**Background**

Small workshops hand light parts from trays to gauges, presses and test fixtures at a bench where people also work. They need a four-axis bench robot arm with a built-in parallel gripper, light enough for one person to move to another bench.

**Goals**

- Reach at least 450 mm from the shoulder to the fingertips.
- Carry 0.5 kg at the fingertips, at full reach, through an eight-hour day.
- Turn the arm's joints at 90°/s, reached in a quarter of a second.
- Turn at least ±150° at the base, ±90° from upright at the shoulder, ±120° at the elbow and ±150° at the hand.
- Grip parts 8 to 18 mm wide.
- On loss of power the arm must not drop and the part must stay gripped. A person must be able to free the arm by hand with the controller dead.

**Constraints**

- 50 arms a year.
- Parts cost at most €6,000 an arm, with tooling paid off by the first year's arms.
- Mass at most 4.5 kg.
- The last 150 mm of the arm, hand included, must pass a round opening of 75 mm.
- No cable may hang along the links, where it would catch sleeves and fixtures.
- A knock of 100 N at the fingertips must do no damage.
- The bench has four M5 threads on an 82 mm circle and two 4 mm dowels on an 80 mm circle.
- One cable comes from a control box: 24 V DC, 200 W in all, and a CAN bus.
- Stopping to ISO 10218-1.
- Dry indoor air, 15 to 30 °C.
- We are a small automation builder with a general machine shop, an electronics bench and assembly. Local firms offer mouldings, forgings, sheet work, castings, extrusions, 3D printing, gears, plating and painting; catalogue parts come from distributors.

---

## What the shoulder has to hold

I make the upper arm 246 mm and the elbow-to-fingertip length 268 mm, 514 mm in all. At the required 450 mm the elbow is then still bent by about 58°, so the hand can approach from more than one direction.

The payload acts 8 mm short of the tips: 0.5 kg × 9.81 × 0.506 m = 2.5 N m at the shoulder. With the arm's own weight I estimate 7.5 N m, and 2.1 N m at the elbow. The roll motor's brake, about 14 g, takes 0.05 N m of this. An upper arm 10 mm longer would add 0.5 × 9.81 × 0.01 = 0.05 N m from the payload alone, and the shoulder has no reserve for it. Reaching 90°/s in 0.25 s with about 0.4 kg m² adds 2.5 N m.

The knock is worst sideways on the upright arm. The base bearing then sees 100 N × 0.551 m = 55 N m of tilt.

## Links that fold past each other

| Choice | Taken | Alternative | Why it loses |
|---|---|---|---|
| Joint layout | Links side by side, stepping out 100 mm at the shoulder and back at the elbow | Forked joints | Each fork needs a second bearing and a two-armed casting |
| Drive position | In each joint | Elbow motor at the base, with belts | Takes 0.25 kg of motor, reducer and brake off the elbow, only 0.6 N m at the shoulder, for a second drive design |
| Reducer | Strain wave, 100:1 | Planetary | 10 arcmin of backlash is 1.5 mm at the fingertips, all the side clearance of an 18 mm part in a 21 mm opening |
| Grip drive | One pinion, two racks | Left-and-right screw | The screw lies across the hand and needs an angle drive from a motor that must lie along it |

The tubes pass each other 45 mm apart. With the elbow bent 140°, the forearm's axis still clears the shoulder axis by about 158 mm.

## One joint module, three times

The cost aim decides this: base, shoulder and elbow share one module, though only the shoulder needs its full torque. A frameless motor, strain wave set, crossed roller bearing, brake and two-ring encoder sit on one axis round a 9 mm cable bore.

| Axis | Needed | Available |
|---|---|---|
| Base | about 2.8 N m, accelerating | as shoulder |
| Shoulder | 7.75 N m held with seal drag; 10.3 accelerating | motor 0.125 × 100 × 70 % = 8.7 N m, peak 24; reducer rated 7.8, starting 28 |
| Elbow | 2.4 N m held with seal drag | as shoulder |
| Roll | payload near the axis | 0.3 × 47/16 × 90 % = 0.79 N m, enough for 0.5 kg held 160 mm off centre |
| Grip | 22 N a finger at friction 0.15, accelerating | 43 N |

The brake holds 0.3 × 100 = 30 N m at the joint. A harder in-plane knock makes it slip.

The upper arm, an estimated 1.6 kg standing 100 mm to the side, adds 1.6 N m. Knock and weight load the base bearing with 2 × 56.7 N m / 32.7 mm + 0.1 kN = 3.6 kN, against a static rating of 3.83 kN. I estimate 1.8 kN on the worst clamp screw. That is 530 MPa in an M2.5, so these screws are class 10.9, not stainless.

A 3 mm pin in an arc groove stops each of these joints 2° past its range.

## A hand that passes a 75 mm opening

Both tool motors are 16 mm gear motors lying along the forearm. The grip motor sits inside the roll spindle. The roll motor lies beside its slimmer tail and reaches 23.75 mm from the axis, inside a tube bore of 25.75 mm radius. The hand's largest diameter is 64 mm.

The grip pinion gives 0.6 N m / 4 mm = 150 N, shared by two racks. The grip acts 58 mm above a rack's 31 mm long bearing. At a friction of 0.15 the rod's drag is 0.15 × 2 × 58/31 = 56 % of the grip, so 1/1.56 = 64 % of the drive gets through. With 90 % for the mesh, about 43 N is left at each finger. Both tool motors have their own brakes, so with the power off and the arm at rest the part stays held, and one gripped off centre doesn't swing. If power fails while the arm swings down at full speed, the shoulder's brake slows the part at (30 − 7.5) / 0.4 × 0.506 = 28 m/s². That takes at least 0.5 × (28 + 9.8) = 19 N of friction, as the reducer's own drag helps the brake, and bare metal gives only 2 × 0.15 × 43 = 13 N. The elbow's brake, as strong on less inertia, stops the part harder still. The fingers therefore have 1 mm rubber faces, let into the metal to keep the 21 mm opening. The shoulder's stop alone asks them for a friction of at least 19 / (2 × 43) = 0.22; they are to be tested in a stop with both joints at full speed.

## Shells, tubes and their processes

At 50 arms a year, dies must earn their cost quickly. Five moulds at an assumed €5,000 each would add €500 to every first-year arm. I therefore print the shells that hold no drive. The three drive housings carry the joint moments and lead out heat, so they are aluminium. Milling one from solid starts with a 1.5 kg block for a shell with 2 mm barrel walls; investment casting needs only its seats and holes machined.

| Pieces | Material | Process | What it asks |
|---|---|---|---|
| Column and arm housings | A356 | investment casting, seats milled | blended branch; a ledge to screw the module to |
| Base, root housing, caps, tool body, nose | PA12 | powder printing, painted | looser sockets; steel sleeves under the base's screws |
| Upper and forearm tubes | 6061-T6 | turned from thick tube, anodised | collar and spigot in one piece |
| Frames, flanges, motor housings, spindle | 6061-T6 | turned, milled, drilled | seats that face the same way cut in one chucking |
| Motor shafts | stainless 303 | turned, seats ground | shoulders for both bearings |
| Roll wheel, pinions | stainless 420 | hobbed, hardened | ground bores |
| Racks | brass C360 | milled, teeth cut last | slide directly on steel rods |
| Jaws, fingers | 7075-T6 | milled | half-lap joint; rubber faces glued in |
| Board carriers, bearing retainer | 5052-H32 | laser-cut | flat shapes |
| Joint and nose rings | acetal | turned | trapped, no screws |

The upper tube is 56 mm outside and 53 mm inside. The knock stresses it to 46 N m / 3,400 mm³ = 14 MPa. Between base and hand, links meet on spigots 10 mm long with twelve radial M4 screws.

## Power through turning joints

A power trunk and a bus trunk run through the hollow joints from board to board. Their plugs, up to 8.7 mm across, pass the 9 mm bore one after the other. Each twisting length is tied at both ends.

Motor and logic supplies are separate. A stop cuts motor power and the brakes fall in, while the logic stays on. A release line lifts the brakes of the three arm joints and the roll from a button on the box, which works only with the motor power cut. On each joint board the line also closes a relay that shorts the motor windings, so that the arm sinks slowly. Nothing else may short them, as that would stop the part harder in a power failure.

If the box is dead, a service plug with its own button takes the supply cable's place in the base's socket, and feeds the release line from any 24 V source. It is kept at the base, with a screwdriver for the finger screws.

## Building and opening it

Each module is built on its frame, pushed into its housing from the output side and screwed from the cap side. Carrier and board follow. The column is screwed to the base from below before the base is bolted down. Then come shoulder, upper tube, elbow, root housing, forearm tube and tool, with the trunks threaded on the way. Caps go on last. Two screws open a cap, and its slanted seam leaves the plugs under the board within reach.

## Check against the brief

| Target | Result | Verdict |
|---|---|---|
| Reach 450 mm | 514 mm | met |
| 0.5 kg at full reach, all day | 7.75 of 7.8 N m | to be tested; no reserve on estimated weights, so if the weighed arm loads the shoulder more, the upper arm must be shortened, with 64 mm of reach to spare |
| 90°/s in 0.25 s | 10.3 of 24 N m peak | met by calculation; to be tested |
| Ranges | ±170, ±110, ±140, ±170°; over the bench the elbow housing limits the shoulder to about ±108° | met |
| Parts 8–18 mm | opens 6–21 mm | met |
| Hold without power | three arm joints, roll and grip braked | met at rest; the part's hold in a stop at full speed is to be tested on the rubber faces |
| Free by hand | button or service plug | met for the arm, which someone must support; how slowly it sinks on its shorted windings is to be tested; the gripper stays shut, even on a hand, and two screws in front of the nose free a finger, with the screwdriver kept at the base; that is slow for a trapped hand, so a quicker way to open the jaws must still be designed |
| 4.5 kg | about 3.5 kg estimated | to be weighed |
| 75 mm opening | 64 mm | met |
| No cable along links | trunks and motor leads inside; a fixed service lead would loop about 10 mm outside the column, so the service plug is separate | met |
| 100 N knock | base bearing at about 93 % of its static rating; on one finger alone, 100 N × 31.5 mm would bring a 3 mm tongue to about 500 MPa, its yield, so the tongue is 4 mm thick: 500 × (3/4)² = 281 MPa | base bearing to be tested, with only 7 % in hand, and a larger one fitted if its races dent; the printed base and root housing, which carry the same knock, still to be worked out; fingers met by calculation, even on one alone |
| Bench pattern | M5 on 82 mm, dowels on 80 mm | met on both circles; the dowels are drawn midway between the threads, an angle the buyer must confirm; the printed 4 mm dowel holes have no play and need reaming |
| 24 V, 200 W | 5 A for motors and at most 1 A for logic: 144 W at the ratings | met there; the fuses allow 216 W, so the controller must cap peaks |
| ISO 10218-1 | separate motor supply, brakes | to be assessed with the box |
| 15–30 °C | 13 W × 2.5 K/W = 33 K rise in a joint at its rating, so 63 °C in a 30 °C room | to be tested; a thermistor cuts the current back from 100 °C; whether the housings stay safe to touch is to be worked out |
| €6,000 | shared module, one casting pattern, printed shells | not costed; parts and tooling must be priced before release |

Two trade-offs remain. The printed base is softer than a metal one, so the stretched fingertips sag further under load; how far is to be tested. Each frame and output flange is also faced to one measured bearing, so the three must stay together as spares.

The model that follows shows the boards without their parts, and leaves out the service plug and screwdriver that go with each arm. The arm must not be released before its rubber faces have held a part in a stop at full speed.

design.py (build123d, millimetres) builds the pieces and their assembly, and ends with product, the parts list, where each made piece names the folder of its shop programs. Part 1 of 3:

FILE: design.py
"""Four-axis bench arm with a built-in parallel gripper: three strain wave joint modules in cast housings, under printed caps."""

import functools
import math

from build123d import *


# ---- Skeleton
BASE_HEIGHT = 57.5
RING_WIDTH = 4
NECK = 52  # from a housing's output face to the axis of its branch
JOINT_BRANCH = 44  # branch that takes the output of a joint
TUBE_BRANCH = 46.5  # branch that takes the upper tube
ROOT_NECK = 56.5
UPPER_ARM = 246  # shoulder to elbow
FOREARM = 153.5  # elbow to the end of the forearm tube
SHOULDER_HEIGHT = BASE_HEIGHT + RING_WIDTH + NECK
SIDE_STEP = JOINT_BRANCH + RING_WIDTH + NECK
SHOULDER_ANGLE = 33.5  # upper arm, forward from upright
ELBOW_ANGLE = 96.3  # forearm, bent from stretched
BASE_RANGE, SHOULDER_RANGE, ELBOW_RANGE, ROLL_RANGE = 170, 110, 140, 170  # each way
OVERRUN = 2  # from the end of a range to its hard stop

# ---- Shells; z = 0 is a housing's output face, its branch points to +x
SHELL_D = 70
SHELL_WALL = 2
SHELL_BORE = SHELL_D - 2 * SHELL_WALL
BRANCH_D = 69.6
BRANCH_BLEND = 3
PRINT_PLAY, LEAD_IN = 0.2, 0.5  # on the diameter of a printed socket, and at the mouth of any
SEAM_Z, SEAM_SLANT, SEAM_GAP = NECK + 21, 30, 0.3
LIP_D, LIP_BORE, LIP_HEIGHT = 65.5, 63, 2.5
CAP_TOP, CAP_EDGE = NECK + 62.5, 8
CAP_SCREW_PCD, CAP_HOLE, CAP_BOSS, CAP_FLOOR = 50, 6.2, 9.4, 3
SPIGOT_D, SPIGOT_LENGTH = 62, 10
RING_SCREWS, RING_SCREW_INSET = 12, 5
RING_HEAD_R = 34.6  # the heads lie just under the surface
KEY_ANGLE, KEY_TIP_R, KEYWAY_R, KEYWAY_D, KEYWAY_DEPTH = 15, 32.2, 31.3, 4, 7.5  # a dowel lets a joint's spigot in one way only
RIB_WIDTH, LONG_RIB_FOOT, SHORT_RIB_FOOT = 8, 20, 68
POWER_D, BUS_D, PAIR_OFFSET = 3, 2.8, 1.6  # the two trunk cables
TIE_Z, TIE_WIDTH, TIE_THICK, TIE_HEAD = 68.5, 2.5, 1, (3.6, 5, 4.7)  # cable ties
TIE_POST, POST_TO_TRUNKS, POST_ARM = 5, 4.2, 4  # printed posts that the trunks are tied to
ROOT_POST_X, ROOT_POST_Z, ROOT_POST_LENGTH, ROOT_TIE_Z = -8, 54, 14, 62

# ---- Base
FOOT_D, FOOT_HEIGHT = 95, 9
SCOOP_R, SCOOP_DEEPEST = 19, 34.6
BOLT_PCD, BOLT_SEAT_D, BOLT_SEAT_Z = 82, 12.5, 8.5
BOLT_LENGTH, BOLT_WASHER, BOLT_SLEEVE_D = 16, 1, 8
BENCH_TOP = BOLT_LENGTH - BOLT_WASHER - BOLT_SEAT_Z  # above the tips of the bolts, which go into the bench
DOWEL_PCD = 80
BASE_BORE, DECK_THICK, DECK_HOLE = 63, 6, 40
DECK_Z = BASE_HEIGHT - SPIGOT_LENGTH - DECK_THICK
SLEEVE_D, SLEEVE_GAP, BASE_POST_LENGTH, BASE_TIE_Z = 6, 0.1, 10.5, 40.5
INLET_Z, INLET_R, INLET_PANEL, INLET_BOSS = 30.5, 45, 3, 24  # GX16 panel socket: hole 16.2, panel to 3 thick

# ---- Tubes
COLLAR_WIDTH, COLLAR_EDGE, COLLAR_BLEND = 4, 2, 2
UPPER_TUBE_D, UPPER_TUBE_BORE = 56, 53
UPPER_TUBE_LENGTH = UPPER_ARM - 2 * TUBE_BRANCH  # between the housings
FORE_TUBE_D, FORE_TUBE_BORE, TOOL_SEAT_D, TOOL_SEAT_LENGTH = 54, 51.5, 50, 13
FORE_TUBE_LENGTH = FOREARM - ROOT_NECK
TOOL_HEAD_R = 26.9

# ---- Joint module, in the housing's coordinates
SLIP = 0.02  # taken off a pilot
GLUE_GAP, PIN_PRESS, BEARING_PRESS = 0.04, 0.02, 0.01
NIP = 0.05  # a seat is this much shallower than its bearing as measured, so that the clamp presses the ring
RIM_D, RIM_Z, RUN_GAP = 66, -2.5, 0.5
SPIGOT_END, SPIGOT_FIT = -RING_WIDTH - SPIGOT_LENGTH, SPIGOT_D - 0.1  # the ring's countersunk screws take up the play
SPIGOT_BORE, WEB_Z = 50, -6.5
BASE_SCREW_PCD, BASE_DOWEL_ANGLE = 56, 45
SEAL_LAND_D, SEAL_D, SEAL_CORD, SEAL_Z, SEAL_GROOVE = 30.2, 28, 1.5, 1.2, 2
CLAMP_D, CLAMP_BORE, CLAMP_PCD = 54, 30.6, 46.5
CROSS_BORE, CROSS_D, CROSS_WIDTH, CROSS_Z = 25, 41, 8, 3  # crossed roller bearing 25 x 41 x 8
CROSS_TOP = CROSS_Z + CROSS_WIDTH
PIN_D, LONG_PIN, SHORT_PIN = 3, 12, 8  # stop pins and cup dowels; the other dowels
STOP_GROOVE, STOP_DEPTH = 4, 3
MODULE_D, FLANGE_D, FLANGE_THICK, FRAME_PCD, FRAME_DOWEL_ANGLE = 53, 65, 6, 59, 22.5
WAIST_D, WAIST_FROM, WAIST_TO = 42, 13, 22
LEDGE_TOP, LEDGE_BORE, LEDGE_ROUND, WASHER_THICK = 10.5, 53.4, 0.7, 1
HUB_RING_D, HUB_RING_THICK, HUB_RING_RELIEF = 30, 2.5, 0.8  # it falls away under the cup's flexing floor
HUB_SLOT_WIDTH, HUB_SLOT_LENGTH = PIN_D + SLIP, 3.6  # radial, so that the flanks back the cup's dowels against the torque, whatever their distance
CUP_Z = CROSS_TOP + HUB_RING_THICK  # strain wave set, size 14
CUP_D, CUP_BOSS_D, CUP_BOSS_THICK, CUP_BORE, CUP_PCD, CUP_DOWEL_PCD, CUP_ROOM = 35.3, 23, 3, 11, 17, 18.5, 38
CUP_BOSS_TOP = CUP_Z + CUP_BOSS_THICK
SPLINE_D, SPLINE_WIDTH, SPLINE_PCD, SPLINE_Z = 50, 6, 44, CUP_Z + 18.5
SPLINE_TOP = SPLINE_Z + SPLINE_WIDTH
GENERATOR_TOP = SPLINE_TOP + 4
RATIO = 100
ADAPTER_ROOM, ADAPTER_ROOF, ADAPTER_SEAT, ADAPTER_TOP = 36, 41, 43, 46.5
BALL_BORE, BALL_D, BALL_WIDTH, BALL_SHOULDER = 15, 24, 5, 21.5  # bearing 6802
BALL_SEAT = BALL_BORE + BEARING_PRESS
FRONT_BALL_Z, REAR_BALL_Z = 43, 67
SPRING_Z, SPRING_ROOM, SPRING_BORE = REAR_BALL_Z + BALL_WIDTH, 0.6, 20  # a wave washer preloads both and takes up the stack's tolerance
STATOR_D, STATOR_BORE, STATOR_Z, STATOR_STACK, WINDING_D, WINDING_HEIGHT = 40, 25.5, 52.5, 10, 37, 3.6
STATOR_TOP = STATOR_Z + STATOR_STACK
ROTOR_BORE, ROTOR_OVERHANG, AIR_GAP = 17, 2, 0.4
MOTOR_D, MOTOR_FLANGE, MOTOR_PCD, MOTOR_TOP, MOTOR_LEAD_Z = 43, 3, 48.4, 74, 64.8
SHAFT_D, SHAFT_FLAT, SHAFT_START, SHAFT_END = 14, 6.6, 29.5, 90
SHAFT_BORE = 11.4  # the long narrow gap round the cable tube keeps the grease from brake and encoders
BRAKE_D, BRAKE_LENGTH, BRAKE_PCD = 41, 12, 35
BRAKE_TOP = MOTOR_TOP + BRAKE_LENGTH
CONDUIT_D, CONDUIT_BORE, CONDUIT_START, CONDUIT_END = CUP_BORE - SLIP, 9, -5, 100  # it centres the cup, and the trunks' plugs pass it
BUSH_BORE, BUSH_LENGTH, BUSH_D, BUSH_FLANGE = 7.4, 4, 12, 1.2  # in the tube's mouth
MOTOR_CODE_D, MOTOR_CODE_BORE, MOTOR_CODE_Z, MOTOR_CODE_LIP = 28, 22, BRAKE_TOP + 0.5, 0.7
OUTPUT_CODE_D, OUTPUT_CODE_BORE, OUTPUT_CODE_Z, CODE_TOP = 21, 16, 92, 93.3
CODE_HUB_D, CODE_HUB_Z, CODE_SCREW_LENGTH, CODE_SCREW_Z = 20, 91.2, 2, (88.3, 95)
STEADY_BORE, STEADY_D, STEADY_WIDTH, STEADY_SHOULDER, STEADY_Z, STEADY_FIT = 15, 21, 4, 19.4, 97, 0.01  # bearing 6702
STEADY_TOP = STEADY_Z + STEADY_WIDTH
STEADY_SEAT, STEADY_RIM, STEADY_HOLE, STEADY_PILOT = 23, 24.6, 15.8, 1.6
LONG_POST, SHORT_POST = 10, 5
CARRIER_Z, CARRIER_THICK, CARRIER_D, CARRIER_EAR = BRAKE_TOP + LONG_POST, 2, 43, 11
CARRIER_TOP = CARRIER_Z + CARRIER_THICK
HEAD_D, HEAD_BORE, HEAD_THICK, HEAD_PCD, HEAD_EAR = 28.5, 17.6, 2.2, 32, 6
BOARD_Z, BOARD_THICK, BOARD_D, BOARD_HOLE, BOARD_NOTCH, BOARD_FLAT = CARRIER_TOP + SHORT_POST, 1.6, 62, 12.5, 11, 26.5
BOARD_TOP = BOARD_Z + BOARD_THICK
PLUG_R = 26  # circle of the sockets under a board; they hang over the low side of the seam, with their latches outward
POWER_ANGLE, MOTOR_ANGLE, BRAKE_ANGLE, BUS_ANGLE = 117, 157, 205, 243
ROLL_PLUG_ANGLE, GRIP_PLUG_ANGLE = 152, 206
THROUGH_ANGLE, THROUGH_MOUTH, THROUGH_START = 30, 12, -2.2  # sockets on top; each trunk bends to its own from the far side of the bore
BOARD_TIE_R, BOARD_TIE_SPAN, BOARD_TIE_HOLE = 8.9, 5, 3
ENCODER_ANGLE, ENCODER_MOUTH, PEG_R, PEG_D = 335, 23.5, 23.7, 3  # the lying power socket snaps in by a peg
PAD_AT, PAD_SIZE, PAD_THICK = (16.5, 135), (8, 12), 6  # radius and angle of the motor driver

# ---- Tool; z = 0 is the end of the forearm tube, the jaws travel along x
TOOL_START_D, TOOL_D, FLARE_FROM, FLARE_TO = 55, 64, 4.5, 39.5
NOSE_RING_Z, NOSE_RING_WIDTH, NOSE_GAP = 49, 2, 0.5
NOSE_FACE, NOSE_EDGE = 62, 5
WINDOW_FROM, WINDOW_TO, WINDOW_HEIGHT = 2.5, 19, 11
FINGER_THICK, FINGER_HEIGHT, FINGER_ROOT, FINGER_TIP, FINGER_ROUND, FINGER_EDGE = 8, 10, 60, 114.5, 3, 0.5
TONGUE, TANG_END, FINGER_SCREW_Z = 4, 78, (66, 75)
FACE_THICK, FACE_WIDTH, FACE_LENGTH, FACE_FROM = 1, 9, 34, 80  # rubber, let into the finger
JAW_X, JAW_SHUT, JAW_OPEN = 12, 7, 14.5  # middle of a finger: as drawn, and at the ends of its stroke
KEY_SCREW_Z, KEY_SCREW_ANGLES = 2.5, (77.5, 102.5)
SKIRT_D, SKIRT_Z, NOSE_SCREW_Z, NOSE_SCREW_ANGLES = 58, 41, 45, (75, 105, 255, 285)
ROLL_ROOM, ROLL_COLLAR_D, ROLL_COLLAR_Z, ROLL_FRONT_D = 42, 53, 20, 44
ROLL_WAIST_D, ROLL_WAIST_FROM, ROLL_WAIST_TO, ROLL_WALL = 45, 6, 18, 1.5
THIN_BORE, THIN_D, THIN_WIDTH, THIN_Z, THIN_SHOULDER = 20, 32, 7, 18, 29.5  # bearing 6804
THIN_TOP, THIN_SEAT = THIN_Z + 2 * THIN_WIDTH, THIN_BORE + BEARING_PRESS
RETAINER_D, RETAINER_THICK, RETAINER_PCD = 46, 2, 39
RETAINER_GAP = 0.2  # the two bearings stand out of their seat by more than their widths scatter, so that the retainer always presses the rings
ROLL_FACE = THIN_TOP - RETAINER_GAP
PLATE_Z, PLATE_PILOT_Z, PLATE_PCD, PLATE_HOLE = -12.5, -9, 46, 14.5
GEARMOTOR_D, GEARMOTOR_LENGTH, GEARMOTOR_BOSS, GEARMOTOR_PCD, GEARMOTOR_SHAFT, GEARMOTOR_REACH = 16, 46, 10, 13, 4, 12
TAIL_D, TAIL_LENGTH = 13, 20  # a gear motor's brake and encoder; the grip motor's plug goes ahead of them through the motor plate
MODULE, PINION_TEETH, WHEEL_TEETH, BACKLASH = 0.5, 16, 47, 0.04
GEAR_DISTANCE = MODULE * (PINION_TEETH + WHEEL_TEETH) / 2
PINION_HUB_D, PINION_HUB, PINION_LENGTH = 6.7, 3.5, 9
PINION_STAND, CROSS_PIN_D, CROSS_PIN_LENGTH = 3, 1.5, 6  # a pinion stands off its motor's face
WHEEL_Z, WHEEL_WIDTH, WHEEL_BORE, WHEEL_PRESS = -6, 5, 19, 0.05
SPINDLE_BORE, SPINDLE_FLANGE_D, SPINDLE_FLANGE_Z, SPINDLE_PILOT, SPINDLE_PCD = 16.5, 35, 34.5, 22, 29
LUG_D, LUG_WIDTH, LUG_ROOT = 43, 2.4, 3  # meets the stop pin just past the roll's range
GUIDE_D, GUIDE_LENGTH, GUIDE_Z, GUIDE_FLOOR, GUIDE_TOP, GRIP_MOTOR_Z = 54, 45, 39, 45, 56.1, 40
GUIDE_BOSS_D, GUIDE_BOSS = 36, 3
RACK_LENGTH, RACK_BACK, RACK_Z, RACK_TOP, RACK_CORNER = 31, 16, 45.2, 52.4, 1
POCKET_LENGTH, POCKET_WIDTH, POCKET_CORNER = RACK_LENGTH + JAW_OPEN - JAW_SHUT, 34.4, 2.2
RACK_START = JAW_X - JAW_SHUT - POCKET_LENGTH / 2  # the pocket's ends stop the racks
RACK_GAPS = range(-6, 8)
ROD_D, ROD_Y, ROD_Z, ROD_PLAY = 4, 12.5, 48.75, 0.04
JAW_STEP_Y, JAW_RELIEF = (3, 5.5), 0.3  # a jaw's foot is relieved over the other rack, and under the cover round its screws
HEEL_Y, HEEL_PLAY = -19.5, 0.04  # its heel runs between a shelf of the guide and the cover, 32 from the rod, so that a fingertip rocks under 0.2
SHELF_LENGTH, SHELF_WIDTH, SHELF_Z = 36, 40, RACK_TOP + JAW_RELIEF - HEEL_PLAY / 2
JAW_FOOT_TOP, JAW_SCREWS = GUIDE_TOP - HEEL_PLAY / 2, ((-4.9, 8.4), (1.2, 8.4))
COVER_THICK, COVER_SCREW_X, COVER_SCREW_Y = 1.5, 8, 22.5

PITCH = {1.6: 0.35, 2: 0.4, 2.5: 0.45, 3: 0.5, 4: 0.7, 5: 0.8}
TAP_DRILL = {1.6: 1.25, 2: 1.6, 2.5: 2.05, 3: 2.5, 4: 3.3}
CLEAR = {1.6: 1.8, 2: 2.4, 2.5: 2.9, 3: 3.4, 4: 4.5, 5: 5.5}
SUNK_HEAD = {2: 3.8, 2.5: 4.7, 4: 7.5}  # DIN 965: across the rim
RIM_PLAY = 0.3
SUNK_CONE = {2: 4.4, 2.5: 5.5, 4: 8.4}  # across the cone, carried on to the head's top; the head is 1.2, 1.5 and 2.2 high
UP = (Align.CENTER, Align.CENTER, Align.MIN)
DOWN = (Align.CENTER, Align.CENTER, Align.MAX)
FLIP = Rot(180, 0, 0)


# ---- Patterns: each place has its z pointing out of the hole, as the screw's head does
def polar(r, angle, z=0):
    return Vector(r * math.cos(math.radians(angle)), r * math.sin(math.radians(angle)), z)


def bolt_circle(pcd, count, z, start=0, under=False):
    return [Rot(0, 0, start + 360 * k / count) * Pos(pcd / 2, 0, z) * (FLIP if under else Pos()) for k in range(count)]


def radial(r, z, angles=tuple(range(0, 360, 360 // RING_SCREWS))):
    return [Rot(0, 0, angle) * Pos(r, 0, z) * Rot(0, 90, 0) for angle in angles]


def branch_face(length):
    """The end of a housing's branch, with z pointing into the housing."""
    return Plane((length, 0, NECK), x_dir=(0, 0, 1), z_dir=(-1, 0, 0)).location


RING_HEADS = radial(RING_HEAD_R, RING_SCREW_INSET)
BENCH_BOLTS = bolt_circle(BOLT_PCD, 4, BOLT_SEAT_Z, 45)
INLET = radial(INLET_R - INLET_PANEL, INLET_Z, [180])[0]
KEY_DOWEL = radial(KEY_TIP_R, -RING_WIDTH - RING_SCREW_INSET, [KEY_ANGLE])[0]
KEYWAY = [branch_face(JOINT_BRANCH) * FLIP * Pos(polar(KEYWAY_R, KEY_ANGLE))], KEYWAY_D, KEYWAY_DEPTH
BASE_POST, ROOT_POST = Pos(POST_TO_TRUNKS, 0), Pos(ROOT_POST_X, 0) * Rot(0, 0, 180)
CAP_SCREWS = bolt_circle(CAP_SCREW_PCD, 2, CARRIER_TOP + CAP_FLOOR, 90)
THROUGH_WAYS = [Rot(0, 0, THROUGH_ANGLE + turn) * Pos(0, PAIR_OFFSET) for turn in (0, 180)]  # of the power trunk and the bus trunk
JAW_HOLES = [Pos(x, y, JAW_FOOT_TOP - JAW_RELIEF - 0.05) for x, y in JAW_SCREWS]
COVER_HOLES = [Pos(i * COVER_SCREW_X, j * COVER_SCREW_Y) for i in (-1, 1) for j in (-1, 1)]
base_screws = functools.partial(bolt_circle, BASE_SCREW_PCD, 6, start=15, under=True)
clamp_screws = functools.partial(bolt_circle, CLAMP_PCD, 8, start=22.5, under=True)
frame_screws = functools.partial(bolt_circle, FRAME_PCD, 8, start=0)
base_dowel = functools.partial(bolt_circle, BASE_SCREW_PCD, 1, start=BASE_DOWEL_ANGLE, under=True)
frame_dowel = functools.partial(bolt_circle, FRAME_PCD, 1, start=FRAME_DOWEL_ANGLE)
cup_screws = functools.partial(bolt_circle, CUP_PCD, 6)
cup_dowels = functools.partial(bolt_circle, CUP_DOWEL_PCD, 2, start=30)
spline_screws = functools.partial(bolt_circle, SPLINE_PCD, 6)
motor_screws = functools.partial(bolt_circle, MOTOR_PCD, 6, start=30)
brake_screws = functools.partial(bolt_circle, BRAKE_PCD, 3)
posts = functools.partial(bolt_circle, BRAKE_PCD, 3, start=60)
head_screws = functools.partial(bolt_circle, HEAD_PCD, 2, start=90)
plate_screws = functools.partial(bolt_circle, PLATE_PCD, 4, start=45, under=True)
retainer_screws = functools.partial(bolt_circle, RETAINER_PCD, 4, start=45)
spindle_screws = functools.partial(bolt_circle, SPINDLE_PCD, 4, start=45)
gearmotor_screws = functools.partial(bolt_circle, GEARMOTOR_PCD, 2, start=90)


def finger_screws(y):
    return [Pos(0, y, z) * Rot(-90, 0, 0) for z in FINGER_SCREW_Z]


# ---- Features
def chamfered(section):
    """The corners of a section given as (diameter, z) or (diameter, z, chamfer), as (radius, z)."""
    corners, out = [Vector(p[0] / 2, p[1]) for p in section], []
    for k, corner in enumerate(corners):
        if len(section[k]) < 3:
            out.append(corner)
        else:
            out += [corner + (other - corner).normalized() * section[k][2] for other in (corners[k - 1], corners[(k + 1) % len(corners)])]
    return [(p.X, p.Y) for p in out]


def half_section(section):
    with BuildSketch(Plane.XZ) as sketch:
        with BuildLine():
            Polyline(chamfered(section), close=True)
        make_face()
    return sketch.sketch


def ring_section(bore, d, z0, z1, edge=0):
    return [(*p, edge) if edge else p for p in ((bore, z0), (d, z0), (d, z1), (bore, z1))]


def holes(places, d, depth):
    with Locations(*places):
        Cylinder(d / 2, depth, align=DOWN, mode=Mode.SUBTRACT)


def tapped(places, size, depth):
    """Blind threads, drilled three pitches deeper."""
    holes(places, size, depth)
    holes(places, TAP_DRILL[size], depth + 3 * PITCH[size])


def countersunk(places, size, depth, bored=False):
    """Each place is the top of the screw's head. The cone runs out in the surface, or, in the shells, ends in a bore round the head's rim."""
    cone, hole = SUNK_CONE[size], CLEAR[size]
    mouth = SUNK_HEAD[size] + RIM_PLAY if bored else cone + 0.5
    with BuildPart() as sink:
        revolve(half_section([(0, -depth), (hole, -depth), (hole, (hole - cone) / 2), (mouth, (mouth - cone) / 2), (mouth, 2), (0, 2)]), Axis.Z)
    with Locations(*places):
        add(sink.part, rotation=(0, 0, 45), mode=Mode.SUBTRACT)


def stop_groove(joint_range, z):
    """The arc in which a stop pin runs, a little longer than the joint's range."""
    half = joint_range + OVERRUN - math.degrees((STOP_GROOVE - PIN_D) / CLAMP_PCD)
    with BuildSketch(Plane.XY.offset(z)) as sketch:
        SlotArc(CenterArc((0, 0), CLAMP_PCD / 2, -half, 2 * half, mode=Mode.PRIVATE), STOP_GROOVE)
    return sketch.sketch


def gear_outline(teeth):
    """Involute teeth, 20 degrees, the first on +x."""
    pitch_r, angle = MODULE * teeth / 2, math.radians(20)
    base, root, tip = pitch_r * math.cos(angle), pitch_r - 1.25 * MODULE, pitch_r + MODULE
    involute = lambda a: math.tan(a) - a
    half = lambda r: math.degrees((math.pi * MODULE / 2 - BACKLASH) / (2 * pitch_r) + involute(angle) - involute(math.acos(min(base / r, 1))))
    start = max(base, root)
    radii = [start + (tip - start) * (k / 4) ** 1.5 for k in range(5)]
    with BuildSketch() as tooth:
        with BuildLine():
            for side in (-1, 1):
                Line((0, 0), polar(start, side * half(start)))
                Spline([polar(r, side * half(r)) for r in radii])
            ThreePointArc(polar(tip, -half(tip)), polar(tip, 0), polar(tip, half(tip)))
        make_face()
    with BuildSketch() as sketch:
        Circle(root)
        with PolarLocations(0, teeth):
            add(tooth.sketch)
    return sketch.sketch


# ---- Shells: the drives' housings are cast, to carry the moments and give off the heat; the others are printed
def seam(lift=0):
    return Plane((0, 0, SEAM_Z + lift), z_dir=polar(1, 90 + SEAM_SLANT).rotate(Axis.X, 90))


@functools.cache
def tee(branch, start, socket):
    """A barrel with a blended side branch, cut on the slant for its cap and hollow above the ledge."""
    with BuildPart() as shell:
        with Locations((0, 0, start)):
            Cylinder(SHELL_D / 2, CAP_TOP, rotation=(0, 0, 180), align=UP)
        with Locations(branch_face(branch)):
            Cylinder(BRANCH_D / 2, branch, align=UP)
        fillet([e for e in shell.edges() if e.geom_type not in (GeomType.LINE, GeomType.CIRCLE)], BRANCH_BLEND)
        split(bisect_by=seam(), keep=Keep.BOTTOM)
        add(barrel_room(), mode=Mode.SUBTRACT)
        with Locations(branch_face(branch)):
            Cylinder(socket / 2, branch, align=UP, mode=Mode.SUBTRACT)
    return shell.part


def barrel_room():
    with BuildPart() as room:
        with Locations((0, 0, LEDGE_TOP)):
            Cylinder(SHELL_BORE / 2, CAP_TOP, rotation=(0, 0, 180), align=UP)
        fillet(room.edges().sort_by(Axis.Z)[0], LEDGE_ROUND)
    return room.part


def lead_in(place, bore):
    with Locations(place):
        Cone(bore / 2 + LEAD_IN, bore / 2, LEAD_IN, align=UP, mode=Mode.SUBTRACT)


def ring_heads(branch):
    return [branch_face(branch) * place for place in RING_HEADS], 4, 5


LEDGE_HOLES = frame_screws(FLANGE_THICK, under=True), CLEAR[3], LEDGE_TOP - FLANGE_THICK
LEDGE_DOWEL_HOLE = frame_dowel(FLANGE_THICK, under=True), PIN_D + SLIP, LEDGE_TOP - FLANGE_THICK


@functools.cache
def drive_housing(branch):
    """The module's flange seats under a ledge in the neck, where a dowel clocks it."""
    with BuildPart() as housing:
        add(tee(branch, 0, SPIGOT_D))
        revolve(half_section([(0, 0), (FLANGE_D, 0), (FLANGE_D, FLANGE_THICK), (LEDGE_BORE, FLANGE_THICK), (LEDGE_BORE, LEDGE_TOP), (0, LEDGE_TOP)]), Axis.Z, mode=Mode.SUBTRACT)
        lead_in(Pos(), FLANGE_D)
        lead_in(Pos(0, 0, FLANGE_THICK), LEDGE_BORE)
        lead_in(branch_face(branch), SPIGOT_D)
        holes(*LEDGE_HOLES)
        holes(*LEDGE_DOWEL_HOLE)
        countersunk(*ring_heads(branch), bored=True)
    return housing.part


def make_column_housing():
    with BuildPart() as housing:
        add(drive_housing(JOINT_BRANCH))
        holes(*KEYWAY)
    return housing.part


def make_arm_housing():
    with BuildPart() as housing:
        add(drive_housing(TUBE_BRANCH))
    return housing.part


def make_root_housing():
    start, socket = NECK - ROOT_NECK, SPIGOT_D + PRINT_PLAY
    rib_in, wall, inside_cap = BRAKE_PCD / 2 - RIB_WIDTH / 2, SHELL_BORE / 2 + 0.8, LIP_BORE / 2 - 1
    with BuildPart() as housing:
        add(tee(JOINT_BRANCH, start, socket))
        holes([Pos(0, 0, LEDGE_TOP)], socket, LEDGE_TOP - start)
        lead_in(Pos(0, 0, start), socket)
        lead_in(branch_face(JOINT_BRANCH), socket)
        holes(*KEYWAY)
        countersunk(*ring_heads(JOINT_BRANCH), bored=True)
        countersunk([Pos(0, 0, start) * place for place in RING_HEADS], 4, 5, bored=True)
        for place in posts(0):  # three ribs carry the tool board
            heel = SEAM_Z + (SHELL_BORE / 2 * place.position.normalized().X - 4) * math.tan(math.radians(SEAM_SLANT)) - LIP_HEIGHT - 1.5
            foot = LONG_RIB_FOOT if place.position.X < 0 else SHORT_RIB_FOOT
            with BuildSketch(Plane((0, 0, 0), x_dir=place.position, z_dir=place.position.cross(Vector(0, 0, 1)))):
                Polygon((wall, foot), (wall, heel), (inside_cap, heel), (rib_in + RIB_WIDTH, CARRIER_Z), (rib_in, CARRIER_Z), (rib_in, CARRIER_Z - 10), align=None)
            extrude(amount=RIB_WIDTH / 2, both=True)
        holes(posts(CARRIER_Z), 4, 7.5)
        with Locations(ROOT_POST * Pos(0, 0, ROOT_POST_Z)):  # a post on an arm, to tie the trunks to
            Box(inside_cap + ROOT_POST_X, TIE_POST, POST_ARM, align=(Align.MIN, Align.CENTER, Align.MIN))
            Cylinder(TIE_POST / 2, ROOT_POST_LENGTH, align=UP)
    return housing.part


def make_cap():
    with BuildPart() as room:
        with Locations((0, 0, CAP_TOP - SHELL_WALL)):
            Cylinder(SHELL_BORE / 2, CAP_TOP, align=DOWN)
        fillet(room.edges().sort_by(Axis.Z)[-1], CAP_EDGE - SHELL_WALL)
    with BuildPart() as lip:  # it centres the cap in the barrel
        for d, low, high in ((LIP_D, -LIP_HEIGHT, SEAM_GAP), (SHELL_BORE + 1, SEAM_GAP, LIP_HEIGHT)):
            with BuildPart():
                revolve(half_section(ring_section(LIP_BORE, d, 0, CAP_TOP)), Axis.Z)
                split(bisect_by=seam(low), keep=Keep.TOP)
                split(bisect_by=seam(high), keep=Keep.BOTTOM)
    with BuildPart() as cap:
        Cylinder(SHELL_D / 2, CAP_TOP, align=UP)
        fillet(cap.edges().sort_by(Axis.Z)[-1], CAP_EDGE)
        split(bisect_by=seam(SEAM_GAP), keep=Keep.TOP)
        add(room.part, mode=Mode.SUBTRACT)
        add(lip.part)
        with Locations(*bolt_circle(CAP_SCREW_PCD, 2, CARRIER_TOP, 90)):  # bosses down to the board carrier
            Cylinder(CAP_BOSS / 2, CAP_TOP - CARRIER_TOP - 1.5, align=UP)
        with Locations(*CAP_SCREWS):
            Cylinder(CAP_HOLE / 2, CAP_TOP, align=UP, mode=Mode.SUBTRACT)
        holes(CAP_SCREWS, CLEAR[3], CAP_FLOOR)
    return cap.part


def make_base():
    socket, floor = SPIGOT_D + PRINT_PLAY, DECK_Z + DECK_THICK
    with BuildPart() as base:
        revolve(half_section([(0, 0), (FOOT_D, 0, 0.4), (FOOT_D, FOOT_HEIGHT), (SHELL_D, BASE_HEIGHT), (0, BASE_HEIGHT)]), Axis.Z)
        with Locations(*bolt_circle(2 * (SCOOP_DEEPEST + SCOOP_R), 4, FOOT_HEIGHT, 45)):  # scoops over the bench bolts
            Cylinder(SCOOP_R, BASE_HEIGHT, align=UP, mode=Mode.SUBTRACT)
        with Locations(*BENCH_BOLTS):
            Cylinder(BOLT_SEAT_D / 2, FOOT_HEIGHT - BOLT_SEAT_Z, align=UP, mode=Mode.SUBTRACT)
        holes(BENCH_BOLTS, BOLT_SLEEVE_D + SLEEVE_GAP, BOLT_SEAT_Z)  # steel sleeves are bonded in under the washers, so that the bolts stay tight
        with Locations(INLET * Pos(0, 0, INLET_PANEL)):  # pad for the supply socket
            Cylinder(INLET_BOSS / 2, 12, align=DOWN)
        revolve(half_section([(0, 0), (BASE_BORE + 2, 0), (BASE_BORE, 1), (BASE_BORE, DECK_Z), (DECK_HOLE, DECK_Z), (DECK_HOLE, floor), (socket, floor),
                              (socket, BASE_HEIGHT - 0.5), (socket + 1, BASE_HEIGHT), (0, BASE_HEIGHT)]), Axis.Z, mode=Mode.SUBTRACT)
        holes([INLET], 20, 15)
        holes([INLET * Pos(0, 0, INLET_PANEL)], 16.2, INLET_PANEL)
        under_deck = lambda pattern: [BENCH.inverse() * BASE_OUTPUT * place for place in pattern(SPIGOT_END - DECK_THICK)]
        holes(under_deck(base_screws), SLEEVE_D + SLEEVE_GAP, DECK_THICK)  # steel sleeves are bonded in, so that the screws clamp only metal
        holes(under_deck(base_dowel), PIN_D + PRINT_PLAY, DECK_THICK)
        with Locations(BASE_POST * Pos(0, 0, floor)):  # a post under a bridge, to tie the trunks to
            Box(TIE_POST, DECK_HOLE + 1, POST_ARM, align=DOWN)
            Cylinder(TIE_POST / 2, BASE_POST_LENGTH, align=DOWN)
        holes(bolt_circle(DOWEL_PCD, 2, 0, 90, under=True), 4, 6)  # for two dowels in the bench
    return base.part


def make_tool_body():
    bore, end, room = TOOL_SEAT_D + PRINT_PLAY, NOSE_RING_Z - NOSE_GAP, TOOL_D - 2 * SHELL_WALL
    with BuildPart() as body:
        revolve(half_section([(bore, 0, 0.3), (TOOL_START_D, 0, 0.3), (TOOL_START_D, FLARE_FROM), (TOOL_D, FLARE_TO), (TOOL_D, end), (room, end, 0.5), (room, FLARE_TO),
                              (ROLL_COLLAR_D + 1, ROLL_COLLAR_Z), (bore, ROLL_COLLAR_Z, 0.4)]), Axis.Z)
        bends = [e for e in body.edges().filter_by(GeomType.CIRCLE) if e.radius > bore / 2 + 2 and e.arc_center.Z in (FLARE_FROM, FLARE_TO) and e.radius != room / 2]
        fillet(bends, 30)
        holes(radial(TOOL_D / 2, KEY_SCREW_Z, KEY_SCREW_ANGLES), CLEAR[2.5], 8)
    return body.part


def make_nose():
    bore, skirt, shoulder, inside = GUIDE_D + PRINT_PLAY, SKIRT_D - 2 * PRINT_PLAY, NOSE_RING_Z + NOSE_RING_WIDTH, NOSE_FACE - SHELL_WALL
    with BuildPart() as nose:
        revolve(half_section([(bore, SKIRT_Z, 0.4), (skirt, SKIRT_Z, 0.4), (skirt, shoulder), (TOOL_D, shoulder), (TOOL_D, NOSE_FACE), (0, NOSE_FACE), (0, inside), (bore, inside)]), Axis.Z)
        fillet(nose.edges().sort_by(Axis.Z)[-1], NOSE_EDGE)
        with BuildSketch(Plane.XY.offset(NOSE_FACE)):
            with GridLocations(WINDOW_FROM + WINDOW_TO, 0, 2, 1):
                RectangleRounded(WINDOW_TO - WINDOW_FROM, WINDOW_HEIGHT, 0.5)
        extrude(amount=-SHELL_WALL, mode=Mode.SUBTRACT)
        countersunk(NOSE_SCREWS, 2, 3, bored=True)
    return nose.part


# ---- Tubes and rings
def collared_end(d, bore):
    """Spigot and collar of a tube; z = 0 is the housing's face."""
    return [(bore, -SPIGOT_LENGTH, 0.5), (SPIGOT_FIT, -SPIGOT_LENGTH, 0.8), (SPIGOT_FIT, 0), (SHELL_D, 0, 0.3), (SHELL_D, COLLAR_WIDTH), (d, COLLAR_WIDTH)]


def round_collar(tube, d, z):
    at = lambda size: [e for e in tube.edges().filter_by(GeomType.CIRCLE) if abs(e.radius - size / 2) + abs(e.arc_center.Z - z) < 0.01]
    fillet(at(SHELL_D), COLLAR_EDGE)
    fillet(at(d), COLLAR_BLEND)


RING_THREAD = 4, 6.5  # M4, through the spigot's wall
UPPER_END = collared_end(UPPER_TUBE_D, UPPER_TUBE_BORE)
UPPER_TUBE = UPPER_END + [(p[0], UPPER_TUBE_LENGTH - p[1], *p[2:]) for p in reversed(UPPER_END)]
FORE_TUBE = collared_end(FORE_TUBE_D, FORE_TUBE_BORE) + [(FORE_TUBE_D, FORE_TUBE_LENGTH, 0.2), (TOOL_SEAT_D, FORE_TUBE_LENGTH, 0.4),
                                                         (TOOL_SEAT_D, FORE_TUBE_LENGTH - TOOL_SEAT_LENGTH), (FORE_TUBE_BORE, FORE_TUBE_LENGTH - TOOL_SEAT_LENGTH - 2)]
UPPER_TUBE_THREADS = radial(SPIGOT_D / 2, -RING_SCREW_INSET) + radial(SPIGOT_D / 2, UPPER_TUBE_LENGTH + RING_SCREW_INSET), *RING_THREAD
FORE_TUBE_THREADS = radial(SPIGOT_D / 2, -RING_SCREW_INSET), *RING_THREAD
TOOL_HEADS = radial(TOOL_HEAD_R, FORE_TUBE_LENGTH - RING_SCREW_INSET)
NOSE_SCREWS = radial(SKIRT_D / 2 - 0.35, NOSE_SCREW_Z, NOSE_SCREW_ANGLES)
JOINT_RING = [(SPIGOT_D + PRINT_PLAY, -RING_WIDTH, 0.2), (SHELL_D, -RING_WIDTH, 0.2), (SHELL_D, -RUN_GAP, 0.2), (RIM_D + 0.1, -RUN_GAP, 0.3), (RIM_D + 0.1, RIM_Z), (SPIGOT_D + PRINT_PLAY, RIM_Z, 0.3)]
NOSE_RING = [(SKIRT_D, NOSE_RING_Z), (TOOL_D, NOSE_RING_Z), (TOOL_D, NOSE_RING_Z + NOSE_RING_WIDTH, 0.2), (SKIRT_D, NOSE_RING_Z + NOSE_RING_WIDTH, 0.3)]


def make_upper_tube():
    with BuildPart() as tube:
        revolve(half_section(UPPER_TUBE), Axis.Z)
        for z in (COLLAR_WIDTH, UPPER_TUBE_LENGTH - COLLAR_WIDTH):
            round_collar(tube, UPPER_TUBE_D, z)
        holes(*UPPER_TUBE_THREADS)
    return tube.part


def make_forearm_tube():
    with BuildPart() as tube:
        revolve(half_section(FORE_TUBE), Axis.Z)
        round_collar(tube, FORE_TUBE_D, COLLAR_WIDTH)
        holes(*FORE_TUBE_THREADS)
        countersunk(TOOL_HEADS, 2.5, 3)
    return tube.part


def make_joint_ring():
    with BuildPart() as ring:
        revolve(half_section(JOINT_RING), Axis.Z)
    return ring.part


def make_nose_ring():
    with BuildPart() as ring:
        revolve(half_section(NOSE_RING), Axis.Z)
    return ring.part


# ---- Joint module, made pieces
SEAL_FROM, SEAL_TO = SEAL_Z - SEAL_GROOVE / 2, SEAL_Z + SEAL_GROOVE / 2
OUTPUT_FLANGE = [(SPIGOT_BORE, SPIGOT_END, 0.3), (SPIGOT_FIT, SPIGOT_END, 0.5), (SPIGOT_FIT, RIM_Z), (RIM_D, RIM_Z, 0.3), (RIM_D, -RUN_GAP, 0.3), (SEAL_LAND_D, -RUN_GAP),
                 (SEAL_LAND_D, SEAL_FROM), (SEAL_D, SEAL_FROM), (SEAL_D, SEAL_TO), (SEAL_LAND_D, SEAL_TO), (SEAL_LAND_D, CROSS_Z, 0.2), (CROSS_BORE - SLIP, CROSS_Z),
                 (CROSS_BORE - SLIP, CROSS_TOP - NIP, 0.4), (CUP_BORE, CROSS_TOP - NIP, 0.3), (CUP_BORE, CONDUIT_START), (CONDUIT_BORE, CONDUIT_START), (CONDUIT_BORE, WEB_Z, 0.5), (SPIGOT_BORE, WEB_Z)]
FLANGE_THREADS = radial(SPIGOT_D / 2, -RING_WIDTH - RING_SCREW_INSET), *RING_THREAD
DRIVE_FRAME = [(CLAMP_D, 0, 0.2), (FLANGE_D - 2 * SLIP, 0, 0.3), (FLANGE_D - 2 * SLIP, FLANGE_THICK, 0.3), (MODULE_D, FLANGE_THICK), (MODULE_D, WAIST_FROM), (WAIST_D, WAIST_FROM), (WAIST_D, WAIST_TO),
               (MODULE_D, WAIST_TO), (MODULE_D, SPLINE_Z + 3, 0.5), (SPLINE_D, SPLINE_Z + 3, 0.4), (SPLINE_D, SPLINE_Z),
               (CUP_ROOM, SPLINE_Z, 0.3), (CUP_ROOM, CROSS_TOP), (CROSS_D, CROSS_TOP), (CROSS_D, CROSS_Z + NIP, 0.4), (CLAMP_D, CROSS_Z + NIP)]
BEARING_CLAMP = [(CLAMP_BORE, 0, 0.3), (CLAMP_D - 2 * SLIP, 0, 0.2), (CLAMP_D - 2 * SLIP, CROSS_Z, 0.4), (CLAMP_BORE + 4, CROSS_Z), (CLAMP_BORE + 4, CROSS_Z - 0.5), (CLAMP_BORE, CROSS_Z - 0.5)]
HUB_RING = [(CUP_BORE, CROSS_TOP, 0.4), (HUB_RING_D, CROSS_TOP), (HUB_RING_D, CUP_Z - HUB_RING_RELIEF), (CUP_BOSS_D, CUP_Z), (CUP_BORE, CUP_Z, 0.4)]
GEAR_ADAPTER = [(SPLINE_D, SPLINE_TOP - 2.5, 0.4), (MODULE_D, SPLINE_TOP - 2.5, 0.3), (MODULE_D, ADAPTER_TOP, 0.3), (STATOR_D + SLIP, ADAPTER_TOP), (STATOR_D + SLIP, FRONT_BALL_Z + BALL_WIDTH, 0.3),
                (BALL_D, FRONT_BALL_Z + BALL_WIDTH, 0.3), (BALL_D, FRONT_BALL_Z), (BALL_SHOULDER, FRONT_BALL_Z), (BALL_SHOULDER, ADAPTER_ROOF), (ADAPTER_ROOM, ADAPTER_ROOF), (ADAPTER_ROOM, SPLINE_TOP, 0.3), (SPLINE_D, SPLINE_TOP)]
MOTOR_HOUSING = [(STATOR_D + GLUE_GAP, ADAPTER_TOP, 0.4), (MODULE_D, ADAPTER_TOP, 0.3), (MODULE_D, ADAPTER_TOP + MOTOR_FLANGE, 0.3), (MOTOR_D, ADAPTER_TOP + MOTOR_FLANGE), (MOTOR_D, MOTOR_TOP, 0.5),
                 (SPRING_BORE, MOTOR_TOP, 0.3), (SPRING_BORE, SPRING_Z + SPRING_ROOM), (BALL_D, SPRING_Z + SPRING_ROOM), (BALL_D, REAR_BALL_Z, 0.3), (WINDING_D + 1.4, REAR_BALL_Z),
                 (WINDING_D + 1.4, STATOR_TOP), (STATOR_D + GLUE_GAP, STATOR_TOP)]
ROTOR_TOP = STATOR_TOP + ROTOR_OVERHANG
CLIP_GROOVE_D, CLIP_GROOVE = 13.4, 1.1  # DIN 471, 14 x 1
MOTOR_SHAFT = [(SHAFT_BORE, SHAFT_START, 0.2), (SHAFT_D - SLIP, SHAFT_START, 0.3), (SHAFT_D - SLIP, SPLINE_Z - CLIP_GROOVE), (CLIP_GROOVE_D, SPLINE_Z - CLIP_GROOVE), (CLIP_GROOVE_D, SPLINE_Z), (SHAFT_D - SLIP, SPLINE_Z),
               (SHAFT_D - SLIP, GENERATOR_TOP), (BALL_SEAT, GENERATOR_TOP, 0.2), (BALL_SEAT, FRONT_BALL_Z + BALL_WIDTH), (ROTOR_BORE - GLUE_GAP, FRONT_BALL_Z + BALL_WIDTH, 0.3), (ROTOR_BORE - GLUE_GAP, ROTOR_TOP),
               (ROTOR_BORE + 2, ROTOR_TOP), (ROTOR_BORE + 2, REAR_BALL_Z - 1), (ROTOR_BORE, REAR_BALL_Z - 1), (ROTOR_BORE, REAR_BALL_Z), (BALL_SEAT, REAR_BALL_Z), (BALL_SEAT, MOTOR_TOP - 1, 0.3),
               (SHAFT_D - SLIP, MOTOR_TOP - 1), (SHAFT_D - SLIP, SHAFT_END, 0.3), (SHAFT_BORE, SHAFT_END, 0.2)]
SHAFT_FLATS = ((SHAFT_START, GENERATOR_TOP), (MOTOR_TOP - 1, SHAFT_END))  # they drive the wave generator, and the brake disc and code ring
CABLE_TUBE = [(CONDUIT_BORE, CONDUIT_START), (CONDUIT_D, CONDUIT_START, 0.2), (CONDUIT_D, CONDUIT_END, 0.2), (CONDUIT_BORE, CONDUIT_END)]
CODE_HUB = [(CUP_BORE, CODE_HUB_Z, 0.3), (CODE_HUB_D, CODE_HUB_Z), (CODE_HUB_D, OUTPUT_CODE_Z), (OUTPUT_CODE_BORE - GLUE_GAP, OUTPUT_CODE_Z), (OUTPUT_CODE_BORE - GLUE_GAP, CODE_TOP, 0.2),
            (STEADY_BORE - STEADY_FIT, CODE_TOP), (STEADY_BORE - STEADY_FIT, STEADY_TOP, 0.4), (CONDUIT_BORE, STEADY_TOP, 0.5), (CONDUIT_BORE, CONDUIT_END), (CUP_BORE, CONDUIT_END)]
STEADY_HOUSING = [(STEADY_HOLE, CARRIER_Z - STEADY_PILOT), (HEAD_BORE - SLIP, CARRIER_Z - STEADY_PILOT, 0.3), (HEAD_BORE - SLIP, CARRIER_Z), (STEADY_SEAT - GLUE_GAP, CARRIER_Z, 0.3),
                  (STEADY_SEAT - GLUE_GAP, CARRIER_TOP), (STEADY_RIM, CARRIER_TOP), (STEADY_RIM, STEADY_TOP, 0.2), (STEADY_D - BEARING_PRESS, STEADY_TOP, 0.3), (STEADY_D - BEARING_PRESS, STEADY_Z),
                  (STEADY_SHOULDER, STEADY_Z), (STEADY_SHOULDER, STEADY_Z - 0.2), (STEADY_HOLE, STEADY_Z - 0.2)]
STOP_PIN = Pos(CLAMP_PCD / 2, 0, -STOP_DEPTH)
CODE_SCREW_ANGLES = (90,), (30, 150)  # one bears on the motor shaft's flat, two on the cable tube
# holes: places, size and depth
CUP_THREADS = cup_screws(CROSS_TOP - NIP), 3, 10.5
CUP_DOWEL_SEATS = cup_dowels(CROSS_TOP - NIP), PIN_D - PIN_PRESS, 7
KEY_SEAT = radial(SPIGOT_D / 2, KEY_DOWEL.position.Z, [KEY_ANGLE]), PIN_D - PIN_PRESS, 6.5
BASE_DOWEL_SEAT = base_dowel(SPIGOT_END), PIN_D - PIN_PRESS, 5
FRAME_DOWEL_SEAT = frame_dowel(0, under=True), PIN_D - PIN_PRESS, FLANGE_THICK
CODE_HUB_THREADS = radial(STEADY_BORE / 2, CODE_SCREW_Z[1], CODE_SCREW_ANGLES[1]), 2, 2.5
BASE_THREADS = base_screws(SPIGOT_END), 3, 6.5
FRAME_THREADS = frame_screws(0, under=True), 3, FLANGE_THICK
SPLINE_THREADS = spline_screws(SPLINE_Z), 3, 6.5

CLAMP_THREADS = clamp_screws(CROSS_Z + NIP), 2.5, 6.5
MOTOR_THREADS = motor_screws(ADAPTER_TOP), 2.5, 6
BRAKE_THREADS = brake_screws(MOTOR_TOP), 2.5, MOTOR_TOP - REAR_BALL_Z
STOP_PIN_SEAT = [Pos(CLAMP_PCD / 2, 0, CROSS_Z + NIP) * FLIP], PIN_D - PIN_PRESS, 7
STOP_PIN_HOLE = [Pos(CLAMP_PCD / 2, 0, 0) * FLIP], PIN_D + 2 * SLIP, CROSS_Z  # backs the pin close to its load
CLAMP_HEADS = clamp_screws(0.15), 2.5, CROSS_Z
SPLINE_HEADS = spline_screws(FRONT_BALL_Z + BALL_WIDTH), 6, FRONT_BALL_Z + BALL_WIDTH - ADAPTER_SEAT
SPLINE_HOLES = spline_screws(ADAPTER_SEAT), CLEAR[3], ADAPTER_SEAT - SPLINE_TOP
HUB_HOLES = cup_screws(CUP_Z), CLEAR[3], HUB_RING_THICK
MOTOR_HOLES = motor_screws(ADAPTER_TOP, under=True), 2.7, MOTOR_FLANGE
MOTOR_LEAD_HOLE = radial(MOTOR_D / 2, MOTOR_LEAD_Z, [MOTOR_ANGLE]), 4, 3  # its edge is broken
CLINCH_HOLES = bolt_circle(CAP_SCREW_PCD, 2, CARRIER_THICK, 90), 4.2, CARRIER_THICK  # M3 clinch nuts
CARRIER_HOLE = [Pos(0, 0, CARRIER_THICK)], STEADY_SEAT, CARRIER_THICK


def output_flange(joint_range):
    with BuildPart() as flange:
        revolve(half_section(OUTPUT_FLANGE), Axis.Z)
        extrude(stop_groove(joint_range, -RUN_GAP), -STOP_DEPTH, mode=Mode.SUBTRACT)
        tapped(*CUP_THREADS)
        holes(*CUP_DOWEL_SEATS)
    return flange.part


def make_base_output_flange():
    with BuildPart() as flange:
        add(output_flange(BASE_RANGE))
        tapped(*BASE_THREADS)
        holes(*BASE_DOWEL_SEAT)
        holes(BASE_DOWEL_SEAT[0], PIN_D - 0.2, BASE_DOWEL_SEAT[2] + 2.3)  # the drill goes deeper than the reamer
    return flange.part


def arm_output_flange(joint_range):
    with BuildPart() as flange:
        add(output_flange(joint_range))
        holes(*FLANGE_THREADS)
        holes(*KEY_SEAT)
    return flange.part


def make_shoulder_output_flange():
    return arm_output_flange(SHOULDER_RANGE)


def make_elbow_output_flange():
    return arm_output_flange(ELBOW_RANGE)


def make_drive_frame():
    with BuildPart() as frame:
        revolve(half_section(DRIVE_FRAME), Axis.Z)
        holes(*FRAME_THREADS)
        tapped(*SPLINE_THREADS)
        tapped(*CLAMP_THREADS)
        holes(*STOP_PIN_SEAT)
        holes(*FRAME_DOWEL_SEAT)
    return frame.part


def make_bearing_clamp():
    with BuildPart() as clamp:
        revolve(half_section(BEARING_CLAMP), Axis.Z)
        countersunk(*CLAMP_HEADS)
        holes(*STOP_PIN_HOLE)
    return clamp.part


def hub_slots():
    with BuildSketch(Plane.XY.offset(CUP_Z)) as sketch:
        with Locations(*cup_dowels(0)):
            SlotOverall(HUB_SLOT_LENGTH, HUB_SLOT_WIDTH)
    return sketch.sketch


def make_hub_ring():
    """Clamps the output bearing's inner ring; the cable tube centres it."""
    with BuildPart() as ring:
        revolve(half_section(HUB_RING), Axis.Z)
        holes(*HUB_HOLES)
        extrude(hub_slots(), -HUB_RING_THICK, mode=Mode.SUBTRACT)
    return ring.part


def make_gear_adapter():
    with BuildPart() as adapter:
        revolve(half_section(GEAR_ADAPTER), Axis.Z)
        holes(*SPLINE_HOLES)
        holes(*SPLINE_HEADS)
        tapped(*MOTOR_THREADS)
    return adapter.part


def make_motor_housing():
    with BuildPart() as housing:
        revolve(half_section(MOTOR_HOUSING), Axis.Z)
        holes(*MOTOR_HOLES)
        holes(*BRAKE_THREADS)
        holes(*MOTOR_LEAD_HOLE)
    return housing.part


def make_motor_shaft():
    with BuildPart() as shaft:
        revolve(half_section(MOTOR_SHAFT), Axis.Z)
        for z0, z1 in SHAFT_FLATS:
            with Locations((0, SHAFT_FLAT, z0)):
                Box(SHAFT_D, 2, z1 - z0, align=(Align.CENTER, Align.MIN, Align.MIN), mode=Mode.SUBTRACT)
    return shaft.part


def make_cable_tube():
    with BuildPart() as tube:
        revolve(half_section(CABLE_TUBE), Axis.Z)
    return tube.part


def make_code_hub():
    """Carries the output's code ring and runs in the steady bearing; its set screws free it, so that the module comes apart."""
    with BuildPart() as hub:
        revolve(half_section(CODE_HUB), Axis.Z)
        holes(*CODE_HUB_THREADS)
    return hub.part


def make_steady_housing():
    """Holds the bearing at the cable tube's end, and centres the encoder head on it."""
    with BuildPart() as housing:
        revolve(half_section(STEADY_HOUSING), Axis.Z)
    return housing.part


def washer_ring(bore, d, places):
    """A flat ring under a circle of screw heads."""
    with BuildPart() as ring:
        with BuildSketch():
            Circle(d / 2)
            Circle(bore / 2, mode=Mode.SUBTRACT)
            with Locations(*[place.position for place in places]):
                Circle(CLEAR[3] / 2, mode=Mode.SUBTRACT)
        extrude(amount=WASHER_THICK)
    return ring.part


def make_cup_washer():
    return washer_ring(CUP_BORE + 0.2, CUP_BOSS_D, cup_screws(0))


def make_base_ring():
    return washer_ring(SPIGOT_BORE - 2, BASE_BORE - 0.6, base_screws(0))


def make_board_carrier():
    with BuildPart() as carrier:
        with BuildSketch() as flat:
            Circle(CARRIER_D / 2)
            SlotCenterToCenter(CAP_SCREW_PCD, CARRIER_EAR, rotation=90)
            fillet([v for v in flat.vertices() if abs(Vector(v).length - CARRIER_D / 2) < 0.01 and abs(v.X) < CARRIER_EAR], 2)
        extrude(amount=CARRIER_THICK)
        holes(posts(CARRIER_THICK), CLEAR[3], CARRIER_THICK)
        holes(head_screws(CARRIER_THICK), CLEAR[2], CARRIER_THICK)
        holes(*CLINCH_HOLES)
        holes(*CARRIER_HOLE)
    return carrier.part


def board_outline(for_joint):
    with BuildSketch() as outline:
        Circle(BOARD_D / 2)
        with PolarLocations(CAP_SCREW_PCD / 2 + BOARD_NOTCH, 2, 90):  # notches for the cap's bosses
            SlotCenterToCenter(2 * BOARD_NOTCH, BOARD_NOTCH, mode=Mode.SUBTRACT)
        if for_joint:  # way for the encoder lead, and the bore for the through cables
            with PolarLocations(BOARD_FLAT + 5, 1, ENCODER_ANGLE):
                Circle(5, mode=Mode.SUBTRACT)
            Circle(BOARD_HOLE / 2, mode=Mode.SUBTRACT)
    return outline.sketch


BOARD_TIES = [way * Pos(BOARD_TIE_R, 0, BOARD_TOP) for way in THROUGH_WAYS]
BOARD_TIE_HOLES = [tie * Pos(0, side * BOARD_TIE_SPAN / 2, -BOARD_Z) for tie in BOARD_TIES for side in (-1, 1)], BOARD_TIE_HOLE, BOARD_THICK


def make_joint_board():
    with BuildPart() as board:
        extrude(board_outline(True), BOARD_THICK)
        holes([THROUGH_WAYS[0] * Pos(PEG_R, 0, BOARD_THICK)], PEG_D, BOARD_THICK)
        holes(*BOARD_TIE_HOLES)
        holes(posts(BOARD_THICK), 3.2, BOARD_THICK)
    return board.part


def make_tool_board():
    with BuildPart() as board:
        extrude(board_outline(False), BOARD_THICK)
        holes(posts(BOARD_THICK), 3.2, BOARD_THICK)
    return board.part


ROLL_D = TOOL_SEAT_D - 2 * SLIP
ROLL_HOUSING = [(ROLL_ROOM, -SPIGOT_LENGTH, 0.3), (ROLL_D, -SPIGOT_LENGTH, 0.5), (ROLL_D, ROLL_WAIST_FROM), (ROLL_WAIST_D, ROLL_WAIST_FROM), (ROLL_WAIST_D, ROLL_WAIST_TO), (ROLL_D, ROLL_WAIST_TO),
                (ROLL_D, ROLL_COLLAR_Z), (ROLL_COLLAR_D, ROLL_COLLAR_Z, 0.3), (ROLL_COLLAR_D, ROLL_COLLAR_Z + ROLL_WALL, 0.3), (ROLL_FRONT_D, ROLL_COLLAR_Z + ROLL_WALL),
                (ROLL_FRONT_D, ROLL_FACE, 0.3), (THIN_D, ROLL_FACE, 0.4), (THIN_D, THIN_Z), (THIN_SHOULDER, THIN_Z), (THIN_SHOULDER, THIN_Z - ROLL_WALL), (ROLL_ROOM, THIN_Z - ROLL_WALL)]
MOTOR_PLATE = [(PLATE_HOLE, PLATE_Z), (TOOL_SEAT_D - 0.2, PLATE_Z, 0.3), (TOOL_SEAT_D - 0.2, -SPIGOT_LENGTH, 0.2), (ROLL_ROOM - SLIP, -SPIGOT_LENGTH), (ROLL_ROOM - SLIP, PLATE_PILOT_Z, 0.3),
               (PLATE_HOLE, PLATE_PILOT_Z, 0.3)]
ROLL_MOTOR = Pos(GEAR_DISTANCE, 0, PLATE_Z)
GRIP_MOTOR = Pos(0, 0, GRIP_MOTOR_Z)
SPINDLE_GROOVE_D, SPINDLE_GROOVE = 19, 1.3  # DIN 471, 20 x 1.2
ROLL_SPINDLE = [(SPINDLE_BORE, WHEEL_Z, 0.3), (WHEEL_BORE + WHEEL_PRESS, WHEEL_Z, 0.3), (WHEEL_BORE + WHEEL_PRESS, WHEEL_Z + WHEEL_WIDTH), (THIN_BORE - SLIP, WHEEL_Z + WHEEL_WIDTH, 0.2),
                (THIN_BORE - SLIP, THIN_Z - SPINDLE_GROOVE), (SPINDLE_GROOVE_D, THIN_Z - SPINDLE_GROOVE), (SPINDLE_GROOVE_D, THIN_Z), (THIN_SEAT, THIN_Z), (THIN_SEAT, THIN_TOP), (THIN_BORE + 3, THIN_TOP),
                (THIN_BORE + 3, SPINDLE_FLANGE_Z), (LUG_D, SPINDLE_FLANGE_Z), (LUG_D, GUIDE_Z), (SPINDLE_PILOT - SLIP, GUIDE_Z),
                (SPINDLE_PILOT - SLIP, GRIP_MOTOR_Z - 0.1, 0.2), (SPINDLE_BORE, GRIP_MOTOR_Z - 0.1, 0.4)]
WHEEL_BLANK = ring_section(WHEEL_BORE, MODULE * (WHEEL_TEETH + 2), 0, WHEEL_WIDTH)
WHEEL_BLANK[0], WHEEL_BLANK[3] = (*WHEEL_BLANK[0], 0.2), (*WHEEL_BLANK[3], 0.2)
PINION_BLANK = [(GEARMOTOR_SHAFT, 0, 0.2), (PINION_HUB_D, 0, 0.2), (PINION_HUB_D, PINION_HUB), (MODULE * (PINION_TEETH + 2), PINION_HUB), (MODULE * (PINION_TEETH + 2), PINION_LENGTH), (GEARMOTOR_SHAFT, PINION_LENGTH)]
ROLL_PIN = Pos(RETAINER_PCD / 2, 0, GUIDE_Z - 1 - LONG_PIN)
GUIDE_RODS = [Pos(GUIDE_LENGTH / 2, side * ROD_Y, ROD_Z) * Rot(0, 90, 0) for side in (1, -1)]
PITCH_LINE = MODULE * PINION_TEETH / 2
